**Background**
A radar agency needs a small spin-stabilised satellite with solar panel arrays. It rides to orbit on a larger vehicle, is released, climbs to an orbit of its own, records radar signals on each orbit and plays them back to the ground.

**Goals**
- Carry four payload boxes, each 280 × 140 × 150 mm, 17 kg together.
- Gain at least 180 m/s in two burns half an orbit apart.
- Spin at 60 to 75 rpm during the burns, and stay stable afterwards without control.
- Run a 24 V bus that feeds 54 W with everything on.
- On each orbit, record for 10 minutes and play back for 5, and recharge at any sun angle.
- Hold one payload antenna at least 300 mm clear of the body, and a payload dipole at least 450 mm clear, lying across the line to the body.
- Work for six months in vacuum, from −30 to 80 °C.

**Constraints**
- At most 120 kg.
- Fit a 1.2 m cube until released.
- The carrier holds it by four 10 mm pins, which run lengthwise: two pairs, 902 mm apart, with 312 mm between the pins of a pair. Soft springs push it off.
- Pass the carrier's vibration test.
- Nothing may fire before release. Arming must be possible with the satellite on the carrier.
- No cadmium.
- Two a year. This is a premium product: a failure costs far more than a part.

The maker is a small spacecraft firm with machining, sheet-metal, tube, welding, bonding and electronics shops. Its suppliers offer castings, forgings, mouldings, composites, extrusions, springs, spun metal, printed parts and coatings.

---

**Two burns, one fixed axis**

A spinning body keeps its axis fixed in space. Half an orbit after the first burn it flies the other way, so the second push must leave by the opposite face. One larger motor, restarted, would need the whole satellite turned over between burns, and I have no attitude control. So I put two solid motors back to back on the spin axis, with a nozzle in each face. Two of 11 kN s give 22,000 / 108 = 204 m/s. Their cases are 166 mm long each, 332 mm together, and that sets the body's depth at 354 mm over the face sheets.

Two small rockets of 135 N s spin it up. They sit at opposite corners, 303 mm off the axis: 2 × 135 × 0.303 = 82 N m s. With an estimated 10.9 kg m² folded, that is 7.5 rad/s, a little over 71 rpm. At 75 rpm everything feels 62 m/s² per metre of radius.

I keep the hinged arrays and the booms folded until both burns are over. Open, I estimate that the satellite's own axis lies 11 mm beside the thrust line; folded, within 0.3 mm.

**A flat body round a tube**

To spin stably without control, the spin axis must have the largest inertia. A tall drum would fail that, so the body is wide and shallow: 892 mm long, 940 mm across, with a payload bay on each long side. I estimate the spin inertia at 1.25 times the next one folded and 1.19 times open.

The frame is a deck across the middle, two long webs, two end bulkheads and six bay ribs. A motor tube stands on each side of the deck. I consider bonded honeycomb, but every box foot would need a potted insert, and there are hundreds of holes. Aluminium 6061 plate takes threads directly. Solid, the deck and webs would weigh 866 × (344 + 2 × 350) × 8 mm × 2.7 g/cm³ = 19.5 kg before windows. I therefore pocket them to a 2 mm floor and leave a 3 mm rim, with bosses at the screws. At two a year, laser cutting and milling need only drill jigs.

Skins are 1 mm 5052 sheet, folded; the front and rear faces are 2 mm. Four 7075 lugs, 10 mm thick, take the carrier's pins. Each has four M6 screws and two dowels into a 12 mm bulkhead.

**Enough sun**

One orbit takes (36 W × 11.7 min + 32 W × 5.8 min) / 93 min + 2 W = 8.5 W, about 0.35 A. With charging losses the arrays must supply about 0.41 A. Cells on the skins alone are the simple choice. The bays' sides and rear slopes have room for eighteen strips, in six strings of 0.09 A: 0.54 A if all faced the sun at once, which they never do. With a third of the orbit dark, that already falls to 0.36 A. So I add two wings and two smaller panels, with 106 modules in all, some on the wings' backs.

The wings open 135° and the panels 90°. The wings are U-shaped, so that they fold round the rear motor port. Each is a 6 mm cut lattice between a 0.8 mm and a 0.5 mm skin. Copper tabs with hairpins join the modules and give as the panel warms.

Twenty nickel-metal hydride cells of 16 Ah hold 384 Wh. A recording takes 7 Wh, so each cycle is shallow.

**Antennas that won't fit the cube**

A can antenna 300 mm below the bay would make the stowed height 940 + 300 + 150 = 1,390 mm. It goes on a boom that folds along the front face. The dipole must lie across its boom. If it were fixed there, half a metre of it would hang free of any rest at launch, so I give that boom an elbow and fold the outer link beside the inner one. A third, short boom carries the data dipole. The stepped antenna and the small one on its strut fit without folding.

**Twelve hinges without motors**

Each hinge opens once, so a motor and reducer would be dead mass. A torsion spring opens it, and on most hinges the spin helps all the way. The wing's two springs give 0.8 N m folded and 0.3 N m at the stop, against an estimated 0.08 N m from a cold cable loop.

The spin is the harder load: I estimate up to 26 J in one hinge, too much for a bare stop. Every shaft therefore drives a sealed viscous damper. A wing sees an estimated 24 N m at 71 rpm. At 75 rpm that is 24 × (75/71)² = 27 N m, or 13.4 N m on each of its two 15 N m dampers. A share above 56% would overload one, so each pair must be matched.

All hinges share an 8 mm hardened stainless shaft in dry bronze bushes. At its cross hole the shaft keeps a torsion modulus of about 45 mm³, so 15 N m gives 15,000 / 45 = 330 MPa in shear, which soft steel would not carry. The clevises and arms are milled 6061. Booms latch open on a spring leaf. Panels don't; springs and spin hold them on their stops.

**Holding on, then letting go**

Nine M3 screws tie the folded parts to rests, each at 2 kN: 2,000 / 5.03 mm² = 398 MPa, against 600 MPa yield for A4-80. A pyrotechnic cutter parts each one, and a spring lifts the stub into a catcher, so nothing drifts loose. The right wing lies on top and goes first. Then come the left wing, the can boom and the jointed boom, and last the panels and the short boom.

**Wobble and balance**

Two oil-filled tubes, each with a steel ball, damp the wobble. Brass discs on studs balance the body in two planes. Six more, on the left wing and lower panel, make up for the can as it opens. Slugs in five outside tubes do the last grams.

**Wiring, safety and assembly**

The harness runs in clips along the webs. Every lead that passes a skin has a plug, so skins, booms and panels come off. Feeds run inside the boom tubes and loop across the hinges. Two separation switches and an arming plug stand in series ahead of the timer. Until arming, a safing plug shorts every igniter. Both plugs are changed at a socket plate in the right end.

The frame goes together first, then boxes, harness and skins. Hinges are built on the bench and bolted on outside. The battery slides in through its own door. The rockets go in last, from outside.

**Check against the brief**

- Payload: met; the ribs leave 338 mm for each 280 mm box.
- Velocity: met, 204 m/s.
- Spin: not shown yet. The 71 rpm rests on an estimated inertia; under 82 / 7.85 = 10.4 kg m² it passes 75, so I must measure that before fixing the spin rockets' impulse. Stability is met on estimated inertias; the spin table must confirm it.
- Bus: met; 20 + 16 + 16 + 2 = 54 W at 24 V.
- Recording and playback: met, 11.7 and 5.8 minutes.
- Recharging: to be tested. Near side-on I estimate 0.42 A against 0.41 A needed, next to no margin. Ageing could use that up, so the arrays need more or better cells before release.
- Antennas: met; the can stands 350 mm clear and the dipole over 530 mm.
- Mass: met on paper. The specification says 104 kg; I estimate about 108 kg for this one.
- Cube: met, about 1.03 × 1.05 × 1.02 m.
- Pins: spacing met, 2 × 451 = 902 mm and 2 × 156 = 312 mm; the eyes, drawn at 10 mm, still need clearance. Safety: met; both switches stay open until release. Arming: met only if the carrier leaves the socket plate within reach, which I must ask.
- No cadmium: met in the cells; the olive connectors must be ordered with a cadmium-free plating.
- Temperature, vacuum, six months' life and vibration: to be tested. The battery at 80 °C worries me most: its maker must prove charging and life there, or it must be kept cooler.
- Volume: met; the tooling is little more than drill jigs and two formers for spun shells. Cost: not costed.

Three weak spots stay open. The 21 thick balance discs weigh 0.34 kg each, 7 kg that does nothing else; a better layout must cut it. No sensor reports an open hinge; spin rate and array current must show it, and if the buyer wants more, the hinges need switches. And the outer link has no tie of its own: the folded inner link shuts it in behind a keeper, where its play under vibration must be worked out.

design.py (build123d, millimetres) builds the pieces and their assembly, and ends with product, the parts list, where each made piece names the folder of its shop programs. Its other words: bodies: what moves as one, the first standing still; joins: how the copies of a body hold; joints: a tree, each at 0 in the pose drawn; rattles: tumbles in a closed room; stops: copies that meet at the end of a range; springs: their two ends; cables: drawn only; order: each copy with the way it comes from, and how far; show: about six seconds of the product at work; stands: false if it is held, hung or bolted down; spins: how it spins; bends: pressed aside as the other moves; yearly: how many are made in a year; spec: the ratings, loads, sizes and flows of such a product; drives: what moves each axis; balances: it walks, flies, swims or balances. Part 1 of 5:

FILE: design.py
"""Spin-stabilised subsatellite, with its four solar panels and three booms open.

x runs along the payload bays, y along the spin axis (the front face looks toward -y), z across the bays.
 No hinge has a motor: a torsion spring and the spin open each one once, against a viscous damper."""
from math import acos, asin, atan2, cos, degrees, hypot, radians, sin, sqrt, tan

from build123d import *


# ---- Body
HALF_LENGTH, HALF_DEPTH, HALF_SPAN = 445, 175, 469  # over the frame
FACE_T, SKIN_T, BEND_R, SEAM = 2, 1, 2, 1.2  # gauges
EDGE_BREAK = 0.2  # on the open edges of the skins, the covers and the panels
LIP_Z, FLAT_Z, FOOT_Z = 168, 183, 270  # edge of the bay skins, edge of the flat faces, foot of the front shoulder
SHOULDER_DEG, BAY_DEG, SIDE_REAR_Y = 45, 25, 100
REAR_DEG = 10
TIP_X = {-1: -292, 1: 426}  # where the cut corners meet the sides
TIP_LAP, TIP_SCREW_Y = 24, (24, 72)
FACE_Y = HALF_DEPTH + FACE_T
FOOT_Y = -FACE_Y + (FOOT_Z - FLAT_Z) * tan(radians(SHOULDER_DEG))
SIDE_Y = FOOT_Y + (HALF_SPAN - FOOT_Z) * tan(radians(BAY_DEG))
REAR_FOOT_Z = FLAT_Z + (FACE_Y - SIDE_REAR_Y - (HALF_SPAN - FLAT_Z) * tan(radians(REAR_DEG))) / (tan(radians(SHOULDER_DEG)) - tan(radians(REAR_DEG)))
REAR_FOOT_Y = SIDE_REAR_Y + (HALF_SPAN - REAR_FOOT_Z) * tan(radians(REAR_DEG))
SECTION = [(-FACE_Y, LIP_Z), (-FACE_Y, FLAT_Z), (FOOT_Y, FOOT_Z), (SIDE_Y, HALF_SPAN), (SIDE_REAR_Y, HALF_SPAN),
           (REAR_FOOT_Y, REAR_FOOT_Z), (FACE_Y, FLAT_Z), (FACE_Y, LIP_Z)]  # (y, z) along the inside of a bay's skins
FRONT_LIP, SHOULDER, BAY, SIDE, REAR_SLOPE, REAR_SHOULDER, REAR_LIP = range(7)  # its facets
RIB_SCREWS = [(SHOULDER, 24), (SHOULDER, 108), (BAY, 60), (BAY, 190), (REAR_SLOPE, 75), (REAR_SLOPE, 205), (REAR_SHOULDER, 20)]  # facet, distance along it
LIP_SCREW_X, END_SCREW_Z = (-390, -260, -130, 0, 130, 260, 390), (-150, 0, 150)
END_SKIN_SCREWS = [(-158, -150), (-158, 150)] + [(y, z) for y in (-158, 158) for z in (-60, 60)]
HATCH_AT, HATCH_SIZE, HATCH_PITCH = (315, 146), (236, 42), 216
FEED_PLATE_AT, FEED_PLATE, FEED_PLATE_PITCH, FEED_HOLE = (-232, 26), (40, 56), (24, 40), 16  # on the upper bay: x and the distance along its slope
VENT_D, VENTS = 6, [(-345, 79), (-262, 148), (-235, 85), (3, 75), (90, 74), (178, 64), (336, 64)]
STIFFENER_AT, STIFFENER = (130, 100), (580, 8, 2)  # along the middle of each bay's slope
DOOR_AT, DOOR_SIZE, DOOR_SCREWS = -76, (320, 180), [(6, z) for z in (-95, 0, 95)]  # the battery's door in the left end

# ---- Frame: deck, two long webs, two bulkheads, six ribs, two rails
PLATE_T, BULKHEAD_T, BULKHEAD_FLOOR, WINDOW_R = 8, 12, 6, 12
WEB_Z, RIB_X = 176, (-280, 66, 412)
CORE_X, CORE_Z, RIB_ROOT = HALF_LENGTH - BULKHEAD_T, WEB_Z - PLATE_T / 2, WEB_Z + PLATE_T / 2
DECK_SCREW_X, DECK_SCREW_Z, WEB_SCREW_Y, RIB_SCREW_Y = (-360, -261, 47, 85, 393), (-120, -30, 70), (-130, 40, 130), (-125, 25, 125)
DECK_WINDOWS = [(-410, -140, 122, 152), (-410, -140, -152, -122), (-90, 90, 118, 152), (-90, 90, -152, -118), (-405, -345, -60, 60), (-310, -240, -60, 60),
                (-205, -160, -60, 60), (190, 360, -45, 8)]
WEB_WINDOWS = [(-410, -308, -153, -16), (-410, -308, 16, 80), (-252, -115, -143, -16), (-252, -115, 16, 153), (247, 312, -153, -16), (247, 384, 16, 153)] + [
    (x0, x1, y0, y1) for x0, x1 in ((-99, 38), (94, 231)) for y0, y1 in ((-153, -16), (16, 153))]
BULKHEAD_WINDOWS = [(-145, -11, -150, 108), (16, 145, -130, -21), (16, 145, 7, 94)]  # the battery passes through the first
RIB_WINDOWS = [[(-122, 215), (-12, 215), (-12, 258), (-79, 258)], [(12, 215), (106, 215), (100, 300), (12, 300)], [(-34, 345), (8, 318), (92, 318), (72, 398), (-9, 398)]]
POCKET_FLOOR, POCKET_RIM, POCKET_R, POCKET_LEAST = 2, 3, 4.5, 20  # each plate is pocketed from one face; no pocket is shorter than the last size
GRID_W, BEARER_W, BOSS_D, EDGE_BOSS = 4, 22, 14, (11, 20)  # what stands between the pockets; the boss round a hole in an edge has a width and a reach
DECK_GRID_X, DECK_GRID_Z, WEB_CHORD, WEB_POST, RIB_LAND = (-115, 115, 199, 250, 325, 373), (80, 120), 16, 8, 10
RAIL_W, RAIL_T, RAIL_AT = 36, 6, 26
RIB_SOCKET_AT, LOOM_NOTCH, LOOM_DEPTH = (14, 422), 10, 7  # a skin's loom lies in notches of the ribs, so that it lifts off with the skin
DOWEL_D, DOWEL_L, DECK_DOWEL_X, RIB_DOWEL_Y, WEB_DOWEL_Y, DECK_DOWEL_Z = 4.1, 18, (-180, 200), (-60, 70), -60, 120  # coiled pins, drilled through both plates of a joint

# ---- Motors
PORT_D, PORT_PCD, PORT_SCREWS, PORT_T, BOSS_H, BOSS_TOP_D = 172, 160, 8, 4, 22, 60
NOZZLE_D, NOZZLE_L = 38, 130
CASE_D, CASE_L, MOTOR_FLANGE_T = 146, 166, 3
HOUSING_BORE, HOUSING_D, HOUSING_FLANGE_D, HOUSING_PCD, HOUSING_SCREWS, PILOT_D, PILOT_L = 147, 150, 200, 186, 6, 152, 3
HOUSING_RING = 18
SPIN_AT, SPIN_D, SPIN_L, SPIN_HEX = (-28, 303), 36, 137, 30  # (y, z) on the end ribs

# ---- Hinges: one size for all. The shaft lies along z, the base faces -y, the arm is stowed along +x
AXIS_H, BASE_T, BASE_HALF, LEDGE_X, LEDGE_Y = 20, 5.5, 22, 13, -9
HUB_R, HUB_W, SPRING_LANE, CHEEK_T, END_PLAY = 9, 16, 26, 5, 0.2
SHAFT_D, SHAFT_PLAY, BUSH_D, BUSH_FLANGE_D, BUSH_FLANGE_T, BUSH_PROUD, PRESS = 8, 0.08, 11, 14, 1, 1, 0.04
ARBOR_GRIP, CROSS_PIN_D, CROSS_PIN_Z = 0.07, 4, -4
ARBOR_D, FOOT_PITCH, FOOT_END, FOOT_DOWEL_PITCH, FOOT_BORE, FOOT_SINK = 12.6, 88, 6, 68, 8.5, 2.2
WING_SHIFT, WING_RISE = 8, {-1: 0, 1: 15}  # a wing's shaft lies inboard of its feet, clear of the lugs; the right one stands higher, and that wing folds flat on the left
LANE = (-HUB_W / 2 - BUSH_FLANGE_T - END_PLAY, HUB_W / 2 + SPRING_LANE + BUSH_FLANGE_T + END_PLAY)  # between the cheeks
HINGE_MID = sum(LANE) / 2
CHEEK_Z = LANE[1] + CHEEK_T  # outer face of the cheek that carries the damper
SHAFT_START, SHAFT_L, TANG_L, TANG_W = -15, 67, 10.5, 6
DASHPOT_FLANGE_T, DASHPOT_EAR, DASHPOTS = 3.5, (17.5, -11), {"Large": (28, 60), "Small": (20, 38)}  # the bought rotary dampers
CAN_FLANGE, CAN_FLANGE_Y, CAN_FEET = (68, 52), -8, [(k * x, y) for k in (-1, 1) for x, y in ((28, 3), (16, -27))]
STOP_X, STOP_HEAD, HEEL_X, HEEL_TOP = -17.5, 2.8, -21, 5
HEEL_Y = LEDGE_Y + STOP_HEAD
LEAF_T, LEAF_W, LEAF_Y, LEAF_TIP, LEAF_FLOOR, LATCH_R = 0.5, 10, -12, -12.5, -16, 12.9
LATCH_D, LATCH_SEAT, LATCH_PRESS, RELEASE_D, RELEASE_AT = 3, 4.5, 0.02, 2.5, (10.7, 2.5)
SPRINGS = {"short": (2, 10, 2.3, 90), "long": (1.6, 12, 1.9, 85)}  # wire, coils, pitch, preload in degrees when open
LEG_DEG, LEG_FIXED, LEG_MOVING, LEG_PIN_AT, LEG_PIN_D, LEG_PIN_L = 225, 20, 14, 10, 3, 16
KNUCKLE_L, SOCKET_L, CABLE_WAY, CABLE_WAY_AT = 52, 20, 8, 25
ARM_L, ARM_PAD, ARM_BACK, ARM_SCREWS = 96, 10, 5, (44, 86)
FORK_TUBE_Y, FORK_BACK = -23, -32

# ---- Solar panels
PITCH_U, PITCH_V, MODULE_GAP, MODULE_T, GRID_ROOT, MARGIN = 90, 98, 4, 1, 19, 2
WING_ROWS = [(-1, 0), range(-2, 2), range(-4, 4), (-4, -3, 2, 3), (-4, -3, 2, 3)]  # modules in each row, from the root out
WING_HALF = [(0, 1), (1, 1.35), (1, 2), (2, 2.45), (2, 4), (5, 4), (5, 2), (3, 2)]  # outline in modules, with its gussets
PANEL_ROWS, PANEL_HALF = [range(-3, 3)] * 2, [(0, 3), (2, 3)]
WING_DEG, PANEL_DEG, PANEL_X = 135, 90, 21
WING_HINGE, PANEL_HINGE = 76, 180  # from a panel's middle to each hinge
BACK_ROWS = range(1, 5)  # beyond its arms, a wing has modules on its back too
LATTICE_T, LATTICE_BAR, SUBSTRATE_T, BACKING_T = 6, 10, 0.8, 0.5
TAB, TAB_T, TAB_LEG, LEAD_AT = 22, 0.2, 0.8, (49, -22)
TIE_OUT, TIE_BOSS = 8, 14  # from the edge of the modules to a tie
STRIP_X, STRIP_SIZE, STRIP_AT = (-125, 82, 289), (196, 58), 47
REAR_STRIP_X, REAR_STRIP_AT, REAR_LEAD_AT = ((-235, -170, -105), (240, 305, 370)), 152, 92  # two strings on each rear cover

# ---- Booms
TUBE_D, TUBE_WALL, BOND = 12, 1.5, 0.1
TUBE_START = KNUCKLE_L - SOCKET_L
CAN_ROOT, CAN_DEG, CAN_REST_AT = (-397, -140), 94, 54
NECK_AT, NECK_DEG, NECK_L, NECK_R, CAN_STANDOFF = 672, 40, 110, 36, 38
CAN_D, CAN_L, CAN_WALL, RIM_L, MOUTH_D = 150, 180, 0.5, 3, 136
CAN_FLOOR, CAN_STEP, FEED_SEAT, FEED_D, FEED_L, FEED_PITCH, LINER_T = 0.8, 1.2, 5, 50, 60, 64, 0.5
JOINTED_ROOT, ROOT_DEG = (80, -7), 87  # (y, z) on the right end. The open boom's weight lies on a radius, so the spin never pulls it back off its stop
INNER_L = 518  # root axis to elbow axis
ELBOW_DEG, ELBOW_ROLL, OUTER_L, LONG_WHIP_L = 100, 30, 312, 222
SHORT_ROOT, SHORT_L, SHORT_WHIP_L, WHIP_DEG = (178, -108), 548, 178, 28
SLEEVE_D, SLEEVE_L, SLEEVE_WALL, SPIGOT_L, WHIP_D, WHIP_SEAT, CAP_L, LONG_CAP_D = 26, 172, 1, 8, 3, 10, 18, 32
COLLAR_D, COLLAR_T, PRONG_L, PRONG_R = 22, 8, 36, 4
COLLAR_AT = {"can": 612, "inner": 228, "short": 80}

# ---- Fixed antennas
MAST_AT, MAST_D, MAST_L, MAST_FOOT_D, MAST_FOOT_PCD, MAST_TOP_PCD = (-212, 14), 84, 212, 108, 96, 68
DOUBLER_W, DOUBLER_T, DOUBLER_PITCH, DOUBLER_VENTS = 80, 12, 60, (40, 240)
CONE_D, CONE_L, CONE_T, BARREL_D, BARREL_L, BARREL_WALL, BAND_L, DISC_T, DISC_STEP = 168, 175, 1, 88, 172, 2, 14, 3, 3
STRUT_AT, STRUT_D, STRUT_L, STRUT_END_Y, BRACKET_Y, BRACKET_W, BRACKET_SCREW_Z = (485, 170), 25, 237, -25, (-39, -130), 16, (118, 140)
SMALL_D, SMALL_T, SMALL_NECK_D, SMALL_NECK_L, SMALL_CAP_D, SMALL_CAP_L = 84, 14, 44, 70, 50, 78

# ---- Hold-downs, dampers, sensors and fittings
# Each of the nine launch ties is an M3 screw, A4-80, in a catcher on the part that it holds. Its spring keeps it lifted, as drawn. To stow a part, a key presses the tie down
# through a ball-nosed pad and a cutter, and tightens it into the rest to 2 kN. Cut, it jumps back into the catcher and stays there. Every part leaves along its tie
REST_L, REST_W, REST_H, REST_PITCH, REST_TOWER, LINK_REST_H = 52, 14, 22, 42, 22, 37
PAD_D, PAD_SEAT, PAD_SINK, CUP_D, TIE_HOLE, TIE_THREAD, TIE_TAPPED = 10, 2, 3, 8.2, 5.5, 3, 24  # a pad's centre lies PAD_SINK under the face whose cup it sits in
PAD_H = {"boom": 3, "ear": 6, "panel": 7, "high": 22}  # from a pad's foot to its centre
TIE_LENGTH, TIE_HEAD, TIE_LIFT = {"Short": 40, "Long": 55, "Can": 60}, (5.5, 3), 10
CATCHER_D, CATCHER_SPIGOT, CATCHER_SEAT, CATCHER_POCKET, CATCHER_WAY, LOCK_SCREW = 11, (6, 4.5), 4.5, (4.5, 7), 3.2, (8, 4)
TIE_WIRE, TIE_SPRING_D, TIE_COILS, TIE_SPRING_FREE = 0.4, 4.2, 13, 20
CUTTER_D, CUTTER_L, CUTTER_DROP, CUTTER_SCREW, CUTTER_HOLE = 10, 33, 10, 5, 4
TIE_LUG_R, TIE_LUG_T, TIE_TAB, SHORT_TIE_AT, LINK_TIE_AT = 9, 12, 10, 196, 404
TIE_LUGS = {"link": (15, -9), "short": (22, 6)}  # from the tube's middle: aside to the tie, and up to the cup's face
KEEPER_AT, KEEPER_D, KEEPER_L, KEEPER_NOSE, KEEPER_BORE, KEEPER_FLOOR = (44, 412), 18, 84, (11, 10), 9, 12  # (y, z) on the end rib
CAN_LUG_W, CAN_LUG_ENDS, CAN_TIE_H, CAN_PAD_D, CAN_PAD_T = 24, (-13, 18), 11, 22, 3
DAMPER_D, DAMPER_H, DAMPER_BLOCK, BLOCK_FLOOR = 18, 12, 22, 11.5
DAMPER_BALL, DAMPER_R, DAMPER_DEG, DAMPER_END, DAMPER_Z = 14, 400, 24, 12, 214  # the bow tunes the ball to the wobble, at half the rate of spin
DAMPER_CAP_L, DAMPER_SPIGOT, FILL_BORE, FILL_SINK, BLOCK_VENT = 12, 2, 9, 4, 2
TRIM_L, TRIM_PITCH = 145, 168
SLUG_D, SLUG_L, CUSHION = 15.6, 35, (15, 3)
TRIM_FILL = {"front": 2, "port": 3, "foot": 1, "bay": 1, "corner": 2}  # brass slugs among the four in each tube, as the spin table asks
STRUT_WALL, DAMPER_WALL, MAST_WALL, MAST_LEAD = 2, 1, 1.5, 24
LUG_W, LUG_T, LUG_Z, LUG_FOOT_Y, LUG_EYE_Y, LUG_EYE_R, LUG_PIN_D, LUG_SCREW_Y, LUG_SCREW_PITCH = 40, 10, 156, 100, 195, 14, 10, (112, 150), 22
LUG_DOWEL_D, LUG_DOWEL_L, LUG_DOWEL_Y = 6.1, 22, (122, 140)
SWITCH_L, SWITCH_STEM, SAFING_AT = 34, 20, 13  # pressed in
FOOT_T = 5

# ---- Equipment
CELL, CELL_ROWS, CELLS_IN_ROW, POST_PITCH, POST_D, POST_H, LINK_T = (23, 76, 110), 84, 10, 54, 6, 8, 1
BATTERY_AT, BATTERY_BASE, END_PLATE, TIE_Z, TIE_L = (-281, -2), (276, 190, 5), (8, 184, 104), (30, 85), 260
BATTERY_FEET, BATTERY_PAD, PAD_SQUEEZE = [(x, y) for x in (-131, 131) for y in (-50, 50)], (3, 70, 100), 0.6
BATTERY_RAIL, PACK_SOCKET_AT, KEY_HOLE = (288, 14, 8), (-400, 108), 6  # a key reaches each foot's screw through the front face
RECORDER, RADIO, DIPLEXER, PAYLOAD = (230, 160, 78), (110, 70, 45), (100, 46, 30), (280, 140, 150)
RECORDER_AT, RADIO_AT, DIPLEXER_AT, PAYLOAD_Y = (245, -72), [(182, 100), (340, 100)], (262, 36), {1: 30, -1: 13}  # laid out to balance the antennas
TRAY, TRAY_WALL, TRAY_FLOOR, TRAY_POST, LID_T, TRAY_X = (100, 160, 44), 4, 3, 7, 3, (-378, -274, -170)
BOARD, BOARD_HOLES, BOARD_CORNER = (90, 130, 1.6), (78, 118), 3
LID_SCREWS, SOCKET_PITCH, HEADER_PITCH = (87, 147), 54, 106
PLATE_AT, PLATE, PLATE_SCREWS, PLATE_PITCH, PLATE_WINDOW = (80, -80), (136, 137), [(y, z) for y in (-52, 14) for z in (-57, 66)], (56, 48), (112, 96)  # the socket plate in the right end
WEIGHT_D, WEIGHT_T, THIN_WEIGHT_T, WEIGHT_PITCH = 80, 8, 3, 52
WEIGHT_AT, WEIGHT_STUD = {"rear": (-390, 126), "front": (365, -124)}, {"rear": 100, "front": 40}  # (x, y) inside each web: two planes of balance
WEIGHT_COUNT = {("rear", 1): 9, ("rear", -1): 4, ("front", 1): 1, ("front", -1): 2}
WING_WEIGHTS, PANEL_WEIGHTS = [(424, 3 * PITCH_V)], [(176, j * PITCH_U) for j in (-2, -1, 1, 2)]  # on the left wing and the lower panel: as these open they make up for the can
SOCKET_THREAD, COAX_THREAD, STEM_THREAD, PLUG_L = 16, 11, 12, 30
SHELL_MATE, SHELL_BACK, SHELL_PLUG_L = 10, 13, 50
SHELLS = {"Large": (35, 16.2, 31.75, 38.4, 46, 39.7), "Small": (28, 13, 25.4, 32.4, 39, 33.3)}  # MIL-DTL-38999 series III, shells 19 and 15: thread, flat, coupling, plug, flange, nut
THROUGH_THREAD, THROUGH_BACK, ELBOW_H, ELBOW_L = {"Lead": 8, "Firing": 8, "Coax": 6.35}, 14, 18, 20  # M8 and SMA bulkhead sockets, and their angled plugs
LANE_Z, LANE_Y, CLIP_D, CLIP_X, CLIP_SCREW, CLIP_FOOT = 158, {"rear": 136, "firing": 100, "front": -136}, 20, (-107, 55, 239), 18, 3  # the harness runs along the webs

CLEAR = {3: 3.4, 4: 4.5, 5: 5.5, 6: 6.6}
PITCH = {3: 0.5, 4: 0.7, 5: 0.8, 6: 1, 8: 1.25}
UP = (Align.CENTER, Align.CENTER, Align.MIN)
DOWN = (Align.CENTER, Align.CENTER, Align.MAX)
FLIP = Rot(180, 0, 0)
HALF_TURN = Rot(0, 180, 0)


# ---- Seats: places on the body, each with z pointing out of the surface that it lies on
def seat(at, z, x=None):
    return Location(Plane(at, x_dir=x, z_dir=z))


def raised(seats, by):
    return [s * Pos(0, 0, by) for s in seats]


def spread(place, points):
    return [place * Pos(*p) for p in points]


def pair(place, pitch):
    return spread(place, [(-pitch / 2, 0), (pitch / 2, 0)])


def corners(place, dx, dy):
    return spread(place, [(i * dx / 2, j * dy / 2) for i in (-1, 1) for j in (-1, 1)])


def circle_of(place, pcd, count, first=0):
    return [place * Rot(0, 0, first + 360 / count * k) * Pos(pcd / 2, 0) for k in range(count)]


def on_face(end, x, z, y=FACE_Y):
    """On the front (-1) or rear (1) face; the seat's x is the body's."""
    return seat((x, end * y, z), (0, end, 0), (1, 0, 0))


def on_deck(end, x, z):
    return on_face(end, x, z, PLATE_T / 2)


def on_end(side, y, z):
    return seat((side * (HALF_LENGTH + SKIN_T), y, z), (side, 0, 0), (0, 0, 1))


def on_facet(up, facet, x, along, lift=SKIN_T):
    """On the skin of the upper (1) or lower (-1) bay; the seat's x runs round the section."""
    start, end = (Vector(x, y, up * z) for y, z in SECTION[facet:facet + 2])
    way = (end - start).normalized()
    out = Vector(0, -way.Z, way.Y) * up
    return seat(start + way * along + out * lift, out, way)


def end_line(side):
    """(x, z) along the inside of an end skin."""
    tip, top = TIP_X[side], HALF_SPAN + SKIN_T
    half = [(side * HALF_LENGTH, FLAT_Z), (tip, top), (tip - side * TIP_LAP, top)]
    return [(x, -z) for x, z in half[::-1]] + half


def on_corner(side, up, y, z):
    start, end = (Vector(x, y, up * h) for x, h in end_line(side)[3:5])
    way = (end - start).normalized()
    out = Vector(way.Z, 0, -way.X) * side * up
    return seat(start + way * ((z - FLAT_Z) / abs(way.Z)) + out * SKIN_T, out, way)


def hinge_on(place):
    """A hinge whose hub stands over the seat, stowed along the seat's x."""
    return place * Pos(0, 0, AXIS_H) * Rot(90, 0, 0)


def on_base(hinge, x, y, z=0):
    return hinge * Pos(x, y, z) * Rot(-90, 0, 0)


def along_arm(hinge, angle, distance=0):
    """z along an open arm, y along the shaft."""
    return hinge * Rot(0, 0, angle) * seat((distance, 0, 0), (1, 0, 0), (0, 1, 0))


def hinge_feet(hinge):
    """The counterbores' floors; the heads lie sunk, under the damper."""
    return [on_base(hinge, 0, BASE_T - FOOT_SINK - AXIS_H, HINGE_MID + k * FOOT_PITCH / 2) for k in (-1, 1)]


def hinge_pair(middle, half):
    return [middle * Pos(0, 0, k * half - HINGE_MID) for k in (-1, 1)]


def dashpot_ears(hinge):
    return spread(hinge * Pos(0, 0, CHEEK_Z), [(k * DASHPOT_EAR[0], DASHPOT_EAR[1]) for k in (-1, 1)])


def can_feet(hinge):
    return [s * FLIP for s in spread(hinge * Pos(0, 0, CHEEK_Z), CAN_FEET)]


def hinge_dowels(hinge):
    return [on_base(hinge, 0, BASE_T - AXIS_H, HINGE_MID + k * FOOT_DOWEL_PITCH / 2) for k in (-1, 1)]


def short_of(x, y, offset):
    """Degrees by which an arm stops short of lying flat, when its face, so far off the shaft, lands on the point (x, y)."""
    return degrees(atan2(y, x) - asin(offset / hypot(x, y)))


SIDES = (-1, 1)
WING = {s: hinge_on(on_face(1, s * (HALF_LENGTH - BULKHEAD_T / 2), 0) * Rot(0, 0, 90 + s * 90)) for s in SIDES}
WING_AXIS = {s: WING[s] * Pos(WING_SHIFT, WING_RISE[s]) for s in SIDES}
PANEL = {up: hinge_on(on_facet(up, REAR_SLOPE, PANEL_X, RAIL_AT)) for up in SIDES}
CAN_HINGE = on_face(-1, *CAN_ROOT) * Pos(0, 0, CHEEK_Z) * FLIP  # its shaft is parallel to the spin axis, so the spin pulls the boom open all the way
SHORT_HINGE = hinge_on(on_face(-1, *SHORT_ROOT) * Rot(0, 0, 90))
ROOT_HINGE = hinge_on(on_end(1, *JOINTED_ROOT))
ELBOW_HINGE = ROOT_HINGE * Rot(0, 0, ROOT_DEG - 90) * seat((0, INNER_L, 0), (1, 0, 0), (0, -1, 0)) * Rot(-ELBOW_ROLL, 0, 0) * Pos(0, -FORK_TUBE_Y, -HINGE_MID)
WING_TIE_AT, EAR_TIE_AT, PANEL_TIE_AT = GRID_ROOT + 3 * PITCH_U + TIE_OUT, HALF_LENGTH - BULKHEAD_T / 2 - WING_SHIFT, GRID_ROOT + 2 * PITCH_V + TIE_OUT
ACROSS = Rot(0, 0, 90)
WING_RESTS = {s: on_base(WING[s], WING_SHIFT + WING_TIE_AT, -AXIS_H) for s in SIDES}
RESTS = {"left wing": WING_RESTS[-1], "right wing": WING_RESTS[1], "short boom": on_base(SHORT_HINGE, SHORT_TIE_AT, -AXIS_H, TIE_LUGS["short"][0]) * Rot(0, 0, -90),
         **{("ears", up): on_face(1, 0, up * WEB_Z, FACE_Y + SKIN_T) * Rot(0, 0, 90 + 90 * up) for up in SIDES},
         **{("panel", up): on_facet(up, REAR_SLOPE, PANEL_X, RAIL_AT + PANEL_TIE_AT) * Rot(0, 0, -90) for up in SIDES}}
LINK_REST = seat((RIB_X[2] + PLATE_T / 2, JOINTED_ROOT[0] + TIE_LUGS["link"][0], JOINTED_ROOT[1] + LINK_TIE_AT), (1, 0, 0), (0, 0, -1))  # on the end rib, near the folded elbow
KEEPER = seat((RIB_X[2] + PLATE_T / 2, *KEEPER_AT), (1, 0, 0))
CAN_TIE = Vector(NECK_AT, 0) + Vector(CAN_REST_AT, 0).rotate(Axis.Z, NECK_DEG)  # from the can boom's shaft to its lug, folded
CAN_TIE_DEG = degrees(atan2(CAN_TIE.Y, CAN_TIE.X))
CAN_REST = on_face(-1, *CAN_ROOT) * Pos(CAN_TIE) * Rot(0, 0, CAN_TIE_DEG) * Pos(0, CAN_LUG_ENDS[1] + CAN_PAD_T + REST_H / 2) * Rot(0, 0, 180)  # its tie lies square to that radius

ENDS = {1: Pos(CORE_X, 0, 0), -1: HALF_TURN * Pos(CORE_X, 0, 0)}
RIBS = {(up, x): Pos(x, 0, 0) * Rot(0, 90 - up * 90, 0) for up in SIDES for x in RIB_X}
RAILS = {up: on_facet(up, REAR_SLOPE, 0, RAIL_AT, 0) * Rot(0, 0, -90 * up) for up in SIDES}
TRIM_TUBES = {"front": on_face(-1, 338, -146), "port": on_face(-1, -72, -126), "foot": on_facet(1, BAY, -98, 16) * ACROSS, "bay": on_facet(1, BAY, 295, 140) * ACROSS,
              "corner": on_corner(-1, 1, 52, 280)}
DAMPERS = {up: seat((RIB_X[0] - PLATE_T / 2, 0, up * DAMPER_Z), (-1, 0, 0), (0, -up, 0)) for up in SIDES}  # along the spin axis, bowed outward (+y of the seat)
MAST = on_face(-1, *MAST_AT)
DOUBLER = on_face(-1, MAST_AT[0], 0, HALF_DEPTH) * FLIP
DOOR = on_end(-1, DOOR_AT, 0)
HATCH, FEED_PLATE_PLACE = on_face(-1, *HATCH_AT), on_facet(1, BAY, *FEED_PLATE_AT)
HORIZON = on_facet(1, SHOULDER, RIB_X[2], (RIB_SCREWS[0][1] + RIB_SCREWS[1][1]) / 2)
SUN, THERMISTOR = on_facet(1, BAY, -4, 186), on_facet(1, BAY, 34, 30)
STRIPS = {up: [on_facet(up, SIDE, x, STRIP_AT - SIDE_Y) for x in STRIP_X] for up in SIDES}
REAR_STRIPS = {up: [[on_facet(up, REAR_SLOPE, x, REAR_STRIP_AT) * ACROSS for x in string] for string in REAR_STRIP_X] for up in SIDES}
STRIP_LEADS = {up: [on_facet(up, SIDE, x + 40, STRIP_AT - SIDE_Y) for x in STRIP_X] for up in SIDES}
REAR_STRIP_LEADS = {up: [[on_facet(up, REAR_SLOPE, x, REAR_LEAD_AT) for x in string] for string in REAR_STRIP_X] for up in SIDES}
SPIN_MOTORS = {s: seat((RIB_X[s + 1] + s * PLATE_T / 2, SPIN_AT[0], -s * SPIN_AT[1]), (s, 0, 0), (0, 0, 1)) for s in SIDES}
RIB_SOCKETS = {(skin, up): seat((x + s * PLATE_T / 2, RIB_SOCKET_AT[0], up * RIB_SOCKET_AT[1]), (s, 0, 0)) for skin, x, s in (("Shell", RIB_X[1], -1), ("Cover", RIB_X[0], 1)) for up in SIDES}
BRACKETS = [on_end(1, y, 0) for y in BRACKET_Y]
SWITCHES = [on_face(1, 400, 150 * k) for k in SIDES]
SOCKET_PLATE = seat((CORE_X, *PLATE_AT), (1, 0, 0), (0, 1, 0))  # it can be reached when the satellite is on its launcher
BATTERY_PARK, ARMING_PARK, UMBILICAL, ARMING = corners(SOCKET_PLATE, *PLATE_PITCH)


def facing_cutter(rest):
    return rest * Pos(0, -100) * ACROSS


# Every lead passes a skin by a socket, so that skins, booms and panels come off. Each seat's x is the way that the angled plug points
THROUGH = {"front": {"front igniter": on_face(-1, -112, 84) * Rot(0, 0, -37), "can cutter": on_face(-1, 246, -14) * Rot(0, 0, -90), "short cutter": on_face(-1, 295, 12) * Rot(0, 0, 195),
                     "can feed": on_face(-1, -335, -156) * Rot(0, 0, 180), "short feed": on_face(-1, 88, -56) * Rot(0, 0, -10)},
           "rear": {"rear igniter": on_face(1, -128, -57) * Rot(0, 0, -24), **{("wing", s): on_face(1, s * 350, 0) * Rot(0, 0, 90 - 90 * s) for s in SIDES},
                    **{("wing cutter", s): facing_cutter(WING_RESTS[s]) for s in SIDES}, **{("ear cutter", up): on_face(1, 80, up * 118) * Rot(0, 0, 180) for up in SIDES}},
           "shell": {"mast feed": FEED_PLATE_PLACE * Pos(0, 0, SKIN_T) * Rot(0, 0, 180), "horizon": on_facet(1, SHOULDER, 372, 28)},
           ("end", -1): {("spin igniter", -1): on_corner(-1, 1, 22, 240)},
           ("end", 1): {"link feed": on_end(1, -50, -50) * Rot(0, 0, -90), "strut feed": on_end(1, -40, 50) * Rot(0, 0, -90), "link cutter": on_corner(1, 1, 30, 345),
                        ("spin igniter", 1): on_corner(1, -1, 30, 240)},
           **{("cover", up): {("panel", up): on_facet(up, REAR_SLOPE, 105, 112) * Rot(0, 0, 180), ("panel cutter", up): facing_cutter(RESTS["panel", up])} for up in SIDES}}
SKIN_OF = {"front": FACE_T, "rear": FACE_T}
THROUGH_AT = {key: spot * Pos(0, 0, -SKIN_OF.get(skin, SKIN_T)) for skin, spots in THROUGH.items() for key, spot in spots.items()}  # on the inside of the skin


def kind_of(key):
    """Cutters and igniters have plugs of their own, which fit no other socket."""
    return "Coax" if "feed" in str(key) else "Firing" if "cutter" in str(key) or "igniter" in str(key) else "Lead"


BATTERY, PACK_SOCKET = on_deck(-1, *BATTERY_AT) * Pos(0, 0, BATTERY_RAIL[2]), on_deck(-1, *PACK_SOCKET_AT)
RECORDERS = {end: on_deck(end, RECORDER_AT[0], -end * RECORDER_AT[1]) for end in SIDES}
TRANSMITTERS = [on_deck(-1, *at) for at in RADIO_AT]
RECEIVER, DIPLEXER_PLACE = on_deck(1, RADIO_AT[0][0], -RADIO_AT[0][1]), on_deck(-1, *DIPLEXER_AT)
TRAYS = dict(zip(("Timer", "Power", "Telemetry"), (on_deck(1, x, 0) for x in TRAY_X)))
PAYLOADS = {(up, k): seat(((RIB_X[k] + RIB_X[k + 1]) / 2, PAYLOAD_Y[up], up * RIB_ROOT), (0, 0, up), (up, 0, 0)) for up in SIDES for k in (0, 1)}
WEIGHTS = {(plane, up): seat((*xy, up * CORE_Z), (0, 0, -up), (0, 1, 0)) for plane, xy in WEIGHT_AT.items() for up in SIDES}
CLIPS = {up: [seat((x, y, up * CORE_Z), (0, 0, -up), (0, -y, 0)) for x in CLIP_X for y in LANE_Y.values()] for up in SIDES}
LUGS = {s: [seat((s * (HALF_LENGTH + SKIN_T), 0, up * LUG_Z), (s, 0, 0), (0, 1, 0)) for up in SIDES] for s in SIDES}


def box_feet(place, size):
    return corners(place, size[0] + 26, size[1] - 30)


def tray_feet(place):
    return corners(place, TRAY[0] - 30, TRAY[1] + 16)


def lug_feet(*lugs):
    return [s for lug in lugs for y in LUG_SCREW_Y for s in pair(lug * Pos(y, 0) * ACROSS, LUG_SCREW_PITCH)]


def lug_dowels(*lugs):
    return [lug * Pos(y, 0) for lug in lugs for y in LUG_DOWEL_Y]


def bracket_feet(place):
    return spread(place, [(z, 0) for z in BRACKET_SCREW_Z])


def damper_ends(place):
    """The two blocks of a nutation damper, each with x toward its tube."""
    return [place * Pos(0, -DAMPER_R) * Rot(0, 0, -k * DAMPER_DEG / 2) * Pos(k * (DAMPER_END + DAMPER_CAP_L + BLOCK_FLOOR), DAMPER_R) * Rot(0, 0, 90 + 90 * k) for k in SIDES]


def can_rest_feet(place):
    return corners(place, REST_PITCH, REST_PITCH)


def rib_screws(up, x, facets=range(7), lift=SKIN_T):
    return [on_facet(up, facet, x, along, lift) for facet, along in RIB_SCREWS if facet in facets]


def tip_screws(up, x, lift):
    return [on_facet(up, SIDE, x, y - SIDE_Y, lift) for y in TIP_SCREW_Y]


def lip_screws(end, up):
    return [on_face(end, x, up * WEB_Z) for x in LIP_SCREW_X if x or end < 0]  # a rest takes the middle of each rear lip


def doubler_screws(up):
    return pair(on_face(-1, MAST_AT[0], up * WEB_Z), DOUBLER_PITCH)


def ear_feet(up):
    return raised(pair(RESTS["ears", up], REST_PITCH), -SKIN_T)


def face_screws(end, side):
    return [on_face(end, side * (HALF_LENGTH - BULKHEAD_T / 2), z) for z in END_SCREW_Z]


def port_screws(end):
    return circle_of(on_face(end, 0, 0), PORT_PCD, PORT_SCREWS, 180 / PORT_SCREWS)


def housing_place(end):
    return on_deck(end, 0, 0)


def housing_screws(place):
    return circle_of(place, HOUSING_PCD, HOUSING_SCREWS, 90 / HOUSING_SCREWS)


def panel_feet(middle, half):
    return [s for hinge in hinge_pair(middle, half) for s in hinge_feet(hinge)]


def panel_dowels(middle, half):
    return [s for hinge in hinge_pair(middle, half) for s in hinge_dowels(hinge)]


WEB_TO_DECK = {up: [seat((x, 0, up * RIB_ROOT), (0, 0, up)) for x in DECK_SCREW_X] for up in SIDES}
WEB_TO_RIBS = {up: [seat((x, y, up * CORE_Z), (0, 0, -up)) for x in RIB_X for y in RIB_SCREW_Y] for up in SIDES}
BULKHEAD_SCREWS = [seat((BULKHEAD_FLOOR, y, z), (1, 0, 0)) for y, z in [(0, z) for z in DECK_SCREW_Z] + [(y, k * WEB_Z) for y in WEB_SCREW_Y for k in SIDES]]
DECK_DOWELS = {up: [seat((x, 0, up * RIB_ROOT), (0, 0, up)) for x in DECK_DOWEL_X] for up in SIDES}
RIB_DOWELS = {(up, x): [seat((x, y, up * CORE_Z), (0, 0, -up)) for y in RIB_DOWEL_Y] for up in SIDES for x in RIB_X}
BULKHEAD_DOWELS = [seat((DOWEL_L / 2, y, z), (1, 0, 0)) for y, z in ((0, DECK_DOWEL_Z), (WEB_DOWEL_Y, -WEB_Z), (WEB_DOWEL_Y, WEB_Z))]
DECK_FEET = (raised(spread(BATTERY, BATTERY_FEET), -BATTERY_RAIL[2]) + box_feet(DIPLEXER_PLACE, DIPLEXER) + [s for p in RECORDERS.values() for s in box_feet(p, RECORDER)] + [s for p in TRANSMITTERS + [RECEIVER] for s in box_feet(p, RADIO)]
             + [s for p in TRAYS.values() for s in tray_feet(p)] + [s for end in SIDES for s in housing_screws(housing_place(end))])


# ---- Features that many pieces share
def drilled(seats, d, reach=14):
    with Locations(*seats):
        Hole(d / 2, reach)


def tapped(seats, d, depth):
    """Blind threads; the tap drill goes three pitches further."""
    with Locations(*seats):
        Cylinder(d / 2, depth, align=DOWN, mode=Mode.SUBTRACT)
        Cylinder((d - PITCH[d]) / 2, depth + 3 * PITCH[d], align=DOWN, mode=Mode.SUBTRACT)


def doweled(seats):
    """The blind ends of the dowels that start at these seats."""
    with Locations(*seats):
        Cylinder(DOWEL_D / 2, DOWEL_L + 2, align=DOWN, mode=Mode.SUBTRACT)


def cupped(seats, reach):
    """A tie's hole, with the cup that a pad's nose sits in. Its other end takes a catcher."""
    with Locations(*seats):
        CounterSinkHole((CATCHER_SPIGOT[0] + BOND) / 2, CUP_D / 2, reach, 90)


def socket_holes(spots):
    for key, spot in spots.items():
        drilled([spot], round(THROUGH_THREAD[kind_of(key)] + 0.2, 1), 3)


def shell_holes(seats, shells):
    """Each with the flat that keeps its socket from turning."""
    for place, shell in zip(seats, shells):
        d, flat = SHELLS[shell][:2]
        with BuildSketch(Plane(place)) as hole:
            Circle(d / 2 + 0.1)
            with Locations((flat + 0.1, 0)):
                Rectangle(d, d, align=(Align.MIN, Align.CENTER), mode=Mode.SUBTRACT)
        extrude(hole.sketch, -LID_T, mode=Mode.SUBTRACT)


def within(place, seats):
    """Seats of the body as a piece at that place sees them."""
    return [place.inverse() * s for s in seats]


def windows(boxes):
    for u0, u1, v0, v1 in boxes:
        with Locations(((u0 + u1) / 2, (v0 + v1) / 2)):
            RectangleRounded(u1 - u0, v1 - v0, WINDOW_R, mode=Mode.SUBTRACT)


def bosses(seats, width=BOSS_D, reach=0):
    """Lands round the holes that start at these seats. A land is (start, end, width)."""
    return [(s.position, (s * Pos(0, 0, -reach)).position, width) for s in seats]


def bar(seats, width):
    """One land from the first seat to the last."""
    return [(seats[0].position, seats[-1].position, width)]


def land_shape(top, start, end, width):
    start, end = (Vector(*tuple(top.to_local_coords(Vector(p)))[:2]) for p in (start, end))
    run = end - start
    with BuildSketch() as shape:
        with Locations(start + run / 2):
            if run.length > 1:
                SlotCenterToCenter(run.length, width, degrees(atan2(run.Y, run.X)))
            else:
                Circle(width / 2)
    return shape.sketch


def pocketed(plate, top, depth, lands):
    """Pockets in the plate's face that lies in the plane top. A rim stays along each edge and window, the lands stay, and every corner has the cutter's radius."""
    face, keep = top.to_local_coords(plate.faces().filter_by(top).sort_by(Axis(top.origin, top.z_dir))[-1]), POCKET_RIM + POCKET_R
    with BuildSketch() as way:  # of the cutter's middle
        add(Face(face.outer_wire().offset_2d(-keep)))
        add([Face(window.offset_2d(keep)) for window in face.inner_wires()], mode=Mode.SUBTRACT)
        add([land_shape(top, start, end, width + 2 * POCKET_R) for start, end, width in lands], mode=Mode.SUBTRACT)
    with BuildSketch(top) as pockets:
        add([offset(field, POCKET_R, mode=Mode.PRIVATE) for field in way.faces() if field.bounding_box().diagonal + 2 * POCKET_R > POCKET_LEAST])
    extrude(pockets.sketch, depth, dir=-top.z_dir, mode=Mode.SUBTRACT)


def outline(points, mode=Mode.ADD):
    turning = sum(a[0] * b[1] - a[1] * b[0] for a, b in zip(points, points[1:] + points[:1]))
    return Polygon(*(points if turning > 0 else points[::-1]), align=None, mode=mode)


def turned(*profile):
    """A half section (radius, z), for revolve."""
    with BuildSketch(Plane.XZ) as half:
        outline(list(profile))
    return half.sketch


def beside(line, by):
    """The polyline that runs so far to the left of this one."""
    ways = [(Vector(b) - Vector(a)).normalized() for a, b in zip(line, line[1:])]
    lefts = [Vector(-w.Y, w.X) for w in ways]
    mitres = [(a + b) / (1 + a.dot(b)) for a, b in zip(lefts[:1] + lefts, lefts + lefts[-1:])]
    return [(p[0] + m.X * by, p[1] + m.Y * by) for p, m in zip(line, mitres)]


def folded(plane, line, t, radius=BEND_R):
    """The section of a sheet that lies to the left of the line (to the right, if t is negative), with its bends."""
    other = beside(line, t)
    with BuildSketch(plane) as section:
        outline(line + other[::-1])
        for k in range(1, len(line) - 1):
            turn = (Vector(line[k]) - Vector(line[k - 1])).cross(Vector(line[k + 1]) - Vector(line[k])).Z
            inner, outer = (other[k], line[k]) if turn * t > 0 else (line[k], other[k])
            fillet(section.vertices().sort_by_distance(inner)[0], radius)
            fillet(section.vertices().sort_by_distance(outer)[0], radius + abs(t))
    return section.sketch


def tube(d, wall, length):
    with BuildPart() as part:
        with BuildSketch():
            Circle(d / 2)
            Circle(d / 2 - wall, mode=Mode.SUBTRACT)
        extrude(amount=length)
    return part.part


CLINCH_HOLE, STEM_HOLE = 5.4, STEM_THREAD + 0.4


# ---- Frame
def make_deck():
    """Pocketed from the rear. A grid joins the feet of the boxes; bearers take the battery and the recorders to the motor tube and the bulkheads."""
    side_screws, end_screws = raised(WEB_TO_DECK[1] + WEB_TO_DECK[-1], -PLATE_T), [end * s for end in ENDS.values() for s in raised(BULKHEAD_SCREWS[:3], -BULKHEAD_FLOOR)]
    dowels, tray_z = DECK_DOWELS[1] + DECK_DOWELS[-1] + [end * BULKHEAD_DOWELS[0] for end in ENDS.values()], tray_feet(Pos())[1].position.Y
    grid = [((x, 0, -CORE_Z), (x, 0, CORE_Z), GRID_W) for x in DECK_GRID_X]
    grid += [((0, 0, k * z), (x, 0, k * z), GRID_W) for k in SIDES for x, z in [(-CORE_X, tray_z)] + [(CORE_X, z) for z in DECK_GRID_Z]]
    bearers = [(s.position, (x, 0, s.position.Z), BEARER_W) for s, x in zip(spread(BATTERY, BATTERY_FEET) + [Pos()], (-CORE_X, -CORE_X, 0, 0, CORE_X))]
    with BuildPart() as part:
        with BuildSketch(Plane.XZ):
            Rectangle(2 * CORE_X, 2 * CORE_Z)
            Circle(PILOT_D / 2 + 0.2, mode=Mode.SUBTRACT)
            windows(DECK_WINDOWS)
        extrude(amount=PLATE_T / 2, both=True)
        pocketed(part.part, Plane(on_deck(1, 0, 0)), PLATE_T - POCKET_FLOOR, grid + bearers + bosses(DECK_FEET) + bosses([PACK_SOCKET], 2 * STEM_THREAD)
                 + bosses([housing_place(1)], HOUSING_FLANGE_D) + bosses(side_screws + end_screws + raised(dowels, -PLATE_T), *EDGE_BOSS))
        drilled(DECK_FEET, 5)
        drilled([PACK_SOCKET], STEM_THREAD)
        tapped(side_screws, 5, 14)
        tapped(end_screws, 5, 16)
        doweled(dowels)
    return part.part


def make_long_web():
    """Pocketed from one face, but for its middle chord and the lands under the ribs and the weights."""
    place, studs = Pos(0, 0, WEB_Z), [pair(WEIGHTS[plane, 1], WEIGHT_PITCH) for plane in WEIGHT_AT]
    box_holes, clip_holes = [Pos(s.position.X, s.position.Y) for box in PAYLOADS.values() for s in box_feet(box, PAYLOAD)], [clip * Pos(CLIP_SCREW, 0) for clip in CLIPS[1]]
    lip_holes = within(place, raised(lip_screws(-1, 1) + lip_screws(1, 1) + ear_feet(1), -FACE_T) + raised(doubler_screws(1), -FACE_T - DOUBLER_T))
    end_screws = [seat((s * CORE_X, y, 0), (s, 0, 0)) for s in SIDES for y in WEB_SCREW_Y]
    end_dowels = within(place, [ENDS[1] * BULKHEAD_DOWELS[2], ENDS[-1] * BULKHEAD_DOWELS[1]])
    lands = [((-CORE_X, 0), (CORE_X, 0), 2 * WEB_CHORD)] + [((x, -HALF_DEPTH), (x, HALF_DEPTH), RIB_LAND) for x in RIB_X]
    lands += [((x, -HALF_DEPTH), (x, HALF_DEPTH), 2 * WEB_POST) for x in CLIP_X[::2]] + [((x, y), (2 * x, y), WEIGHT_D) for x, y in WEIGHT_AT.values()]
    with BuildPart() as part:
        with BuildSketch():
            Rectangle(2 * CORE_X, 2 * HALF_DEPTH)
            windows(WEB_WINDOWS)
            with Locations((MAST_AT[0], -HALF_DEPTH)):
                Rectangle(DOUBLER_W + 0.6, 2 * DOUBLER_T, mode=Mode.SUBTRACT)
        extrude(amount=PLATE_T / 2, both=True)
        pocketed(part.part, Plane.XY.offset(PLATE_T / 2), PLATE_T - POCKET_FLOOR, lands + bosses(box_holes) + bosses(clip_holes, CLIP_D) + bosses(lip_holes + end_screws + end_dowels, *EDGE_BOSS))
        drilled(within(place, WEB_TO_DECK[1] + WEB_TO_RIBS[1]), CLEAR[5])
        drilled(box_holes, 5)
        drilled(within(place, sum(studs, clip_holes)), 4)
        drilled(within(place, DECK_DOWELS[1] + [s for x in RIB_X for s in RIB_DOWELS[1, x]]), DOWEL_D)
        doweled(end_dowels)
        tapped(lip_holes, 4, 12)
        tapped(end_screws, 5, 16)
    return part.part

def make_bulkhead():
    """Either end takes the same piece, turned half round the spin axis. It is pocketed from inside, and stays solid at the lugs and where the deck and the webs bear."""
    place = ENDS[1]
    outside = [on_end(1, y, z) for y, z in END_SKIN_SCREWS + DOOR_SCREWS] + hinge_feet(ROOT_HINGE) + spread(SOCKET_PLATE, PLATE_SCREWS) + [s for b in BRACKETS for s in bracket_feet(b)]
    edge_screws = within(place, raised(face_screws(-1, 1) + face_screws(1, 1), -FACE_T) + raised(panel_feet(WING[1], WING_HINGE), FOOT_SINK - BASE_T - FACE_T))
    edge_dowels = within(place, panel_dowels(WING[1], WING_HINGE))
    lands = [((0, 0, -WEB_Z), (0, 0, WEB_Z), BOSS_D)] + [((0, -HALF_DEPTH, k * WEB_Z), (0, HALF_DEPTH, k * WEB_Z), BOSS_D) for k in SIDES]
    lands += [((0, LUG_SCREW_Y[0], k * LUG_Z), (0, HALF_DEPTH, k * LUG_Z), LUG_W + BOSS_D) for k in SIDES] + [((0, y, 0), (0, y, WEB_Z), GRID_W) for y in BRACKET_Y]
    lands += bar(within(place, hinge_feet(ROOT_HINGE)), BEARER_W)
    with BuildPart() as part:
        with BuildSketch(Plane.YZ):
            Rectangle(2 * HALF_DEPTH, 2 * RIB_ROOT + 4)
            windows(BULKHEAD_WINDOWS)
        extrude(amount=BULKHEAD_T)
        pocketed(part.part, Plane.ZY, BULKHEAD_T - POCKET_FLOOR, lands + bosses(within(place, outside)) + bosses(edge_screws + edge_dowels, *EDGE_BOSS))
        with Locations(*raised(BULKHEAD_SCREWS, BULKHEAD_T - BULKHEAD_FLOOR)):
            CounterBoreHole(CLEAR[5] / 2, 4.75, BULKHEAD_T - BULKHEAD_FLOOR, BULKHEAD_T)
        drilled(within(place, outside), 4, 24)
        drilled(within(place, lug_feet(*LUGS[1])), 6)
        drilled(within(place, lug_dowels(*LUGS[1])), LUG_DOWEL_D)
        drilled(BULKHEAD_DOWELS, DOWEL_D)
        doweled(edge_dowels)
        tapped(edge_screws, 4, 11)
    return part.part


def make_bay_rib():
    """Pocketed from one face, with a land for each thing that any of the six carries."""
    left, right = RIBS[1, RIB_X[0]], RIBS[1, RIB_X[2]]
    notches = [on_facet(1, SIDE, 0, STRIP_AT - SIDE_Y, 0), on_facet(1, REAR_SLOPE, 0, REAR_LEAD_AT, 0)]
    blocks, rest_feet, (spin, socket) = within(left, damper_ends(DAMPERS[1])), within(right, pair(LINK_REST, REST_PITCH)), [seat((0, *at), (1, 0, 0)) for at in (SPIN_AT, RIB_SOCKET_AT)]
    skin_screws, root_screws = rib_screws(1, 0, lift=0) + tip_screws(1, 0, 0), [seat((0, y, RIB_ROOT), (0, 0, -1)) for y in RIB_SCREW_Y]
    dowels, rail_screw = within(left, RIB_DOWELS[1, RIB_X[0]]), raised([RAILS[1]], -RAIL_T)
    lands = bosses(skin_screws + root_screws + dowels + rail_screw, *EDGE_BOSS) + bosses(notches, LOOM_NOTCH + 2 * POCKET_RIM, LOOM_DEPTH)
    lands += bosses([spin], SPIN_D + 2 * POCKET_RIM) + bar([socket] + within(right, [KEEPER]), 2 * STEM_THREAD) + bar(rest_feet, REST_W)
    lands += [((0, y, z), spin.position, GRID_W) for y, z in ((SPIN_AT[0], RIB_ROOT), (-HALF_DEPTH, SPIN_AT[1]))]
    lands += [land for block in blocks for land in bar([block, block * Pos(BLOCK_FLOOR, 0)], DAMPER_BLOCK)]
    with BuildPart() as part:
        with BuildSketch(Plane.YZ) as rib:
            outline([(-HALF_DEPTH, RIB_ROOT), (-HALF_DEPTH, FLAT_Z + FACE_T), *SECTION[2:6], (HALF_DEPTH, FLAT_Z + FACE_T), (HALF_DEPTH, RIB_ROOT)])
            fillet(rib.vertices().group_by(Axis.Y)[-1], 2 * BEND_R)
            for window in RIB_WINDOWS:
                with BuildSketch(mode=Mode.SUBTRACT) as cut:
                    outline(window)
                    fillet(cut.vertices(), WINDOW_R / 2)
        extrude(amount=PLATE_T / 2, both=True)
        pocketed(part.part, Plane.YZ.offset(PLATE_T / 2), PLATE_T - POCKET_FLOOR, lands + bar(pair(RAILS[1] * ACROSS, RAIL_W), 2 * (RAIL_T + POCKET_RIM)))
        with Locations(RAILS[1]):
            Box(2 * PLATE_T, RAIL_W + 0.6, 2 * RAIL_T, mode=Mode.SUBTRACT)
        for notch in notches:
            with BuildSketch(Plane(notch * Rot(90, 0, 0))):
                SlotOverall(2 * LOOM_DEPTH + LOOM_NOTCH, LOOM_NOTCH, rotation=90)
            extrude(amount=PLATE_T, both=True, mode=Mode.SUBTRACT)
        drilled(blocks + rest_feet, 4)
        drilled(within(right, [KEEPER]), 5)
        drilled([spin, socket], STEM_THREAD)
        tapped(skin_screws, 4, 11)
        doweled(dowels)
        tapped(rail_screw, 4, 12)
        tapped(root_screws, 5, 14)
    return part.part


def make_hinge_rail():
    with BuildPart() as part:
        with Locations(((RIB_X[0] + RIB_X[2]) / 2, 0)):
            Box(RIB_X[2] - RIB_X[0] + 2 * PLATE_T, RAIL_W, RAIL_T, align=DOWN)
        with Locations(*[(x, 0) for x in RIB_X]):
            CounterSinkHole(CLEAR[4] / 2, 4.5, RAIL_T, 90)
        drilled(within(RAILS[1], panel_feet(PANEL[1], PANEL_HINGE)), 4)
        drilled(within(RAILS[1], panel_dowels(PANEL[1], PANEL_HINGE)), DOWEL_D)
    return part.part


def make_motor_housing():
    """Half of the central tube; one stands on each face of the deck."""
    top, bore, ring = HALF_DEPTH - PLATE_T / 2, HOUSING_BORE / 2, HOUSING_RING
    ramp = (PORT_D - HOUSING_D) / 2 / tan(radians(25))
    with BuildPart() as part:
        revolve(turned((bore, -PILOT_L), (PILOT_D / 2 - 0.5, -PILOT_L), (PILOT_D / 2, 0.5 - PILOT_L), (PILOT_D / 2, 0), (HOUSING_FLANGE_D / 2, 0), (HOUSING_FLANGE_D / 2, FOOT_T),
                       (HOUSING_D / 2, FOOT_T), (HOUSING_D / 2, top - ring - ramp), (PORT_D / 2, top - ring), (PORT_D / 2, top), (bore + 1, top), (bore, top - 1)), Axis.Z)
        drilled(housing_screws(Pos()), CLEAR[5], FOOT_T)
        tapped(circle_of(Pos(0, 0, top), PORT_PCD, PORT_SCREWS, 180 / PORT_SCREWS), 4, 10)
    return part.part


# ---- Skins
def face_sheet(end, nuts, sockets, more):
    with BuildPart() as part:
        with Locations(on_face(end, 0, 0)):
            Box(2 * (HALF_LENGTH - SEAM), 2 * RIB_ROOT + 2, FACE_T, align=DOWN)
        drilled([on_face(end, 0, 0)], HOUSING_BORE + 1)
        drilled([s for k in SIDES for s in lip_screws(end, k) + face_screws(end, k)] + port_screws(end) + more, CLEAR[4])
        drilled(nuts, CLINCH_HOLE)
        socket_holes(sockets)
    return part.part


FRONT_NUTS = (can_feet(CAN_HINGE) + raised(hinge_feet(SHORT_HINGE), FOOT_SINK - BASE_T) + can_rest_feet(CAN_REST) + pair(RESTS["short boom"], REST_PITCH)
              + pair(TRIM_TUBES["front"], TRIM_PITCH) + pair(TRIM_TUBES["port"], TRIM_PITCH) + pair(HATCH, HATCH_PITCH))
REAR_NUTS = pair(RESTS["left wing"], REST_PITCH) + pair(RESTS["right wing"], REST_PITCH)
MAST_SCREWS = circle_of(MAST, MAST_FOOT_PCD, 4, 45)
SHELL_NUTS = pair(TRIM_TUBES["foot"], TRIM_PITCH) + pair(TRIM_TUBES["bay"], TRIM_PITCH) + corners(FEED_PLATE_PLACE, *FEED_PLATE_PITCH)


def make_front_face():
    with BuildPart() as part:
        add(face_sheet(-1, FRONT_NUTS, THROUGH["front"], MAST_SCREWS + doubler_screws(-1) + doubler_screws(1)))
        drilled(spread(on_face(-1, *BATTERY_AT), BATTERY_FEET), KEY_HOLE)
        with BuildSketch(Plane(HATCH)):
            RectangleRounded(HATCH_PITCH - 26, HATCH_SIZE[1] - 14, 6)
        with BuildSketch(Plane(on_face(-1, *CAN_ROOT))):  # for the can hinge's damper
            Circle(DASHPOTS["Large"][0] / 2 + 1)
            with Locations((0, -DASHPOT_EAR[1])):
                SlotCenterToCenter(2 * DASHPOT_EAR[0], 10)
        extrude(amount=-FACE_T, mode=Mode.SUBTRACT)
    return part.part


def make_mast_doubler():
    """Bonded inside the front face, it carries the mast from web to web: each end lies in a web's notch, under two screws. The face closes its vented pockets to stiff boxes."""
    foot = within(DOUBLER, [MAST * Pos(0, 0, -FACE_T) * FLIP])
    lands = [((0, -RIB_ROOT), (0, RIB_ROOT), 2 * GRID_W)] + bosses(foot, MAST_FOOT_D) + [land for up in SIDES for land in bar(within(DOUBLER, doubler_screws(up)), BEARER_W)]
    with BuildPart() as part:
        with BuildSketch():
            RectangleRounded(DOUBLER_W, 2 * RIB_ROOT, 2)
            with Locations(*foot):
                Circle(MAST_FOOT_D / 2)
                Circle(MAST_D / 2 - 20, mode=Mode.SUBTRACT)
        extrude(amount=DOUBLER_T)
        pocketed(part.part, Plane.YX, DOUBLER_T - POCKET_FLOOR, lands)
        drilled(corners(Pos(), *DOUBLER_VENTS), BLOCK_VENT)
        drilled(within(DOUBLER, MAST_SCREWS), 4, 20)
        drilled(within(DOUBLER, doubler_screws(-1) + doubler_screws(1)), CLEAR[4], 20)
    return part.part


def make_rear_face():
    with BuildPart() as part:
        add(face_sheet(1, REAR_NUTS, THROUGH["rear"], [s for k in SIDES for s in panel_feet(WING[k], WING_HINGE) + panel_dowels(WING[k], WING_HINGE) + ear_feet(k)]))
        drilled(SWITCHES, STEM_HOLE)
    return part.part


def make_hatch():
    with BuildPart() as part:
        with BuildSketch():
            RectangleRounded(*HATCH_SIZE, 3)
        extrude(amount=SKIN_T)
        drilled(pair(Pos(), HATCH_PITCH), CLEAR[4])
    return part.part


DOOR_HOLES = [on_end(-1, y, z) for y, z in END_SKIN_SCREWS + DOOR_SCREWS if y < DOOR_AT + DOOR_SIZE[1] / 2]


def make_battery_door():
    with BuildPart() as part:
        with BuildSketch():
            RectangleRounded(*DOOR_SIZE, 6)
        extrude(amount=SKIN_T)
        drilled(within(DOOR, DOOR_HOLES), CLEAR[4])
    return part.part


def make_feed_plate():
    """It carries the socket of the stepped antenna's lead."""
    with BuildPart() as part:
        with BuildSketch():
            RectangleRounded(*FEED_PLATE, 4)
        extrude(amount=SKIN_T)
        drilled(corners(Pos(), *FEED_PLATE_PITCH), CLEAR[4])
        socket_holes({"mast feed": Pos()})
    return part.part


def make_bay_stiffener():
    """A flat rib, bonded on the outside of a bay's skin."""
    with BuildPart() as part:
        with BuildSketch():
            RectangleRounded(*STIFFENER[:2], 2)
        extrude(amount=STIFFENER[2])
    return part.part


def shell_line(up):
    return [(y, up * z) for y, z in SECTION[:5]]


def cover_line(up):
    return [(y, up * z) for y, z in [(SIDE_REAR_Y + 0.5 * tan(radians(REAR_DEG)), HALF_SPAN - 0.5)] + SECTION[5:]]


def bay_skin(up, line, screws, leads):
    """A folded skin, trimmed to the cut corners, with a grommet's hole under each solar strip."""
    plan = [(x - side * SEAM, z) for side in SIDES for x, z in end_line(side)[1:5][::side]]
    with BuildPart() as part:
        extrude(folded(Plane.YZ, line, up * SKIN_T), HALF_LENGTH, both=True)
        with BuildSketch(Plane.XZ):
            outline(plan)
        extrude(amount=2 * HALF_DEPTH, both=True, mode=Mode.INTERSECT)
        drilled(screws, CLEAR[4], 8)
        drilled(leads, CABLE_WAY, 3)
    return part.part


def shell_screws(up):
    return [s for x in RIB_X for s in rib_screws(up, x, (SHOULDER, BAY))]


def cover_screws(up):
    return [s for x in RIB_X for s in rib_screws(up, x, (REAR_SLOPE, REAR_SHOULDER))]


def bay_shell(up):
    screws = lip_screws(-1, up) + doubler_screws(up) + shell_screws(up) + tip_screws(up, RIB_X[0], 0) + tip_screws(up, RIB_X[2], 0)
    return bay_skin(up, shell_line(up), screws, STRIP_LEADS[up])


def make_upper_shell():
    with BuildPart() as part:
        add(bay_shell(1))
        drilled([FEED_PLATE_PLACE], FEED_HOLE, 3)
        drilled([on_facet(1, BAY, *at) for at in VENTS], VENT_D, 3)
        drilled([THERMISTOR, SUN], STEM_HOLE, 3)
        drilled(SHELL_NUTS, CLINCH_HOLE, 3)
        socket_holes({"horizon": THROUGH["shell"]["horizon"]})
    return part.part


def make_lower_shell():
    with BuildPart() as part:
        add(bay_shell(-1))
    return part.part
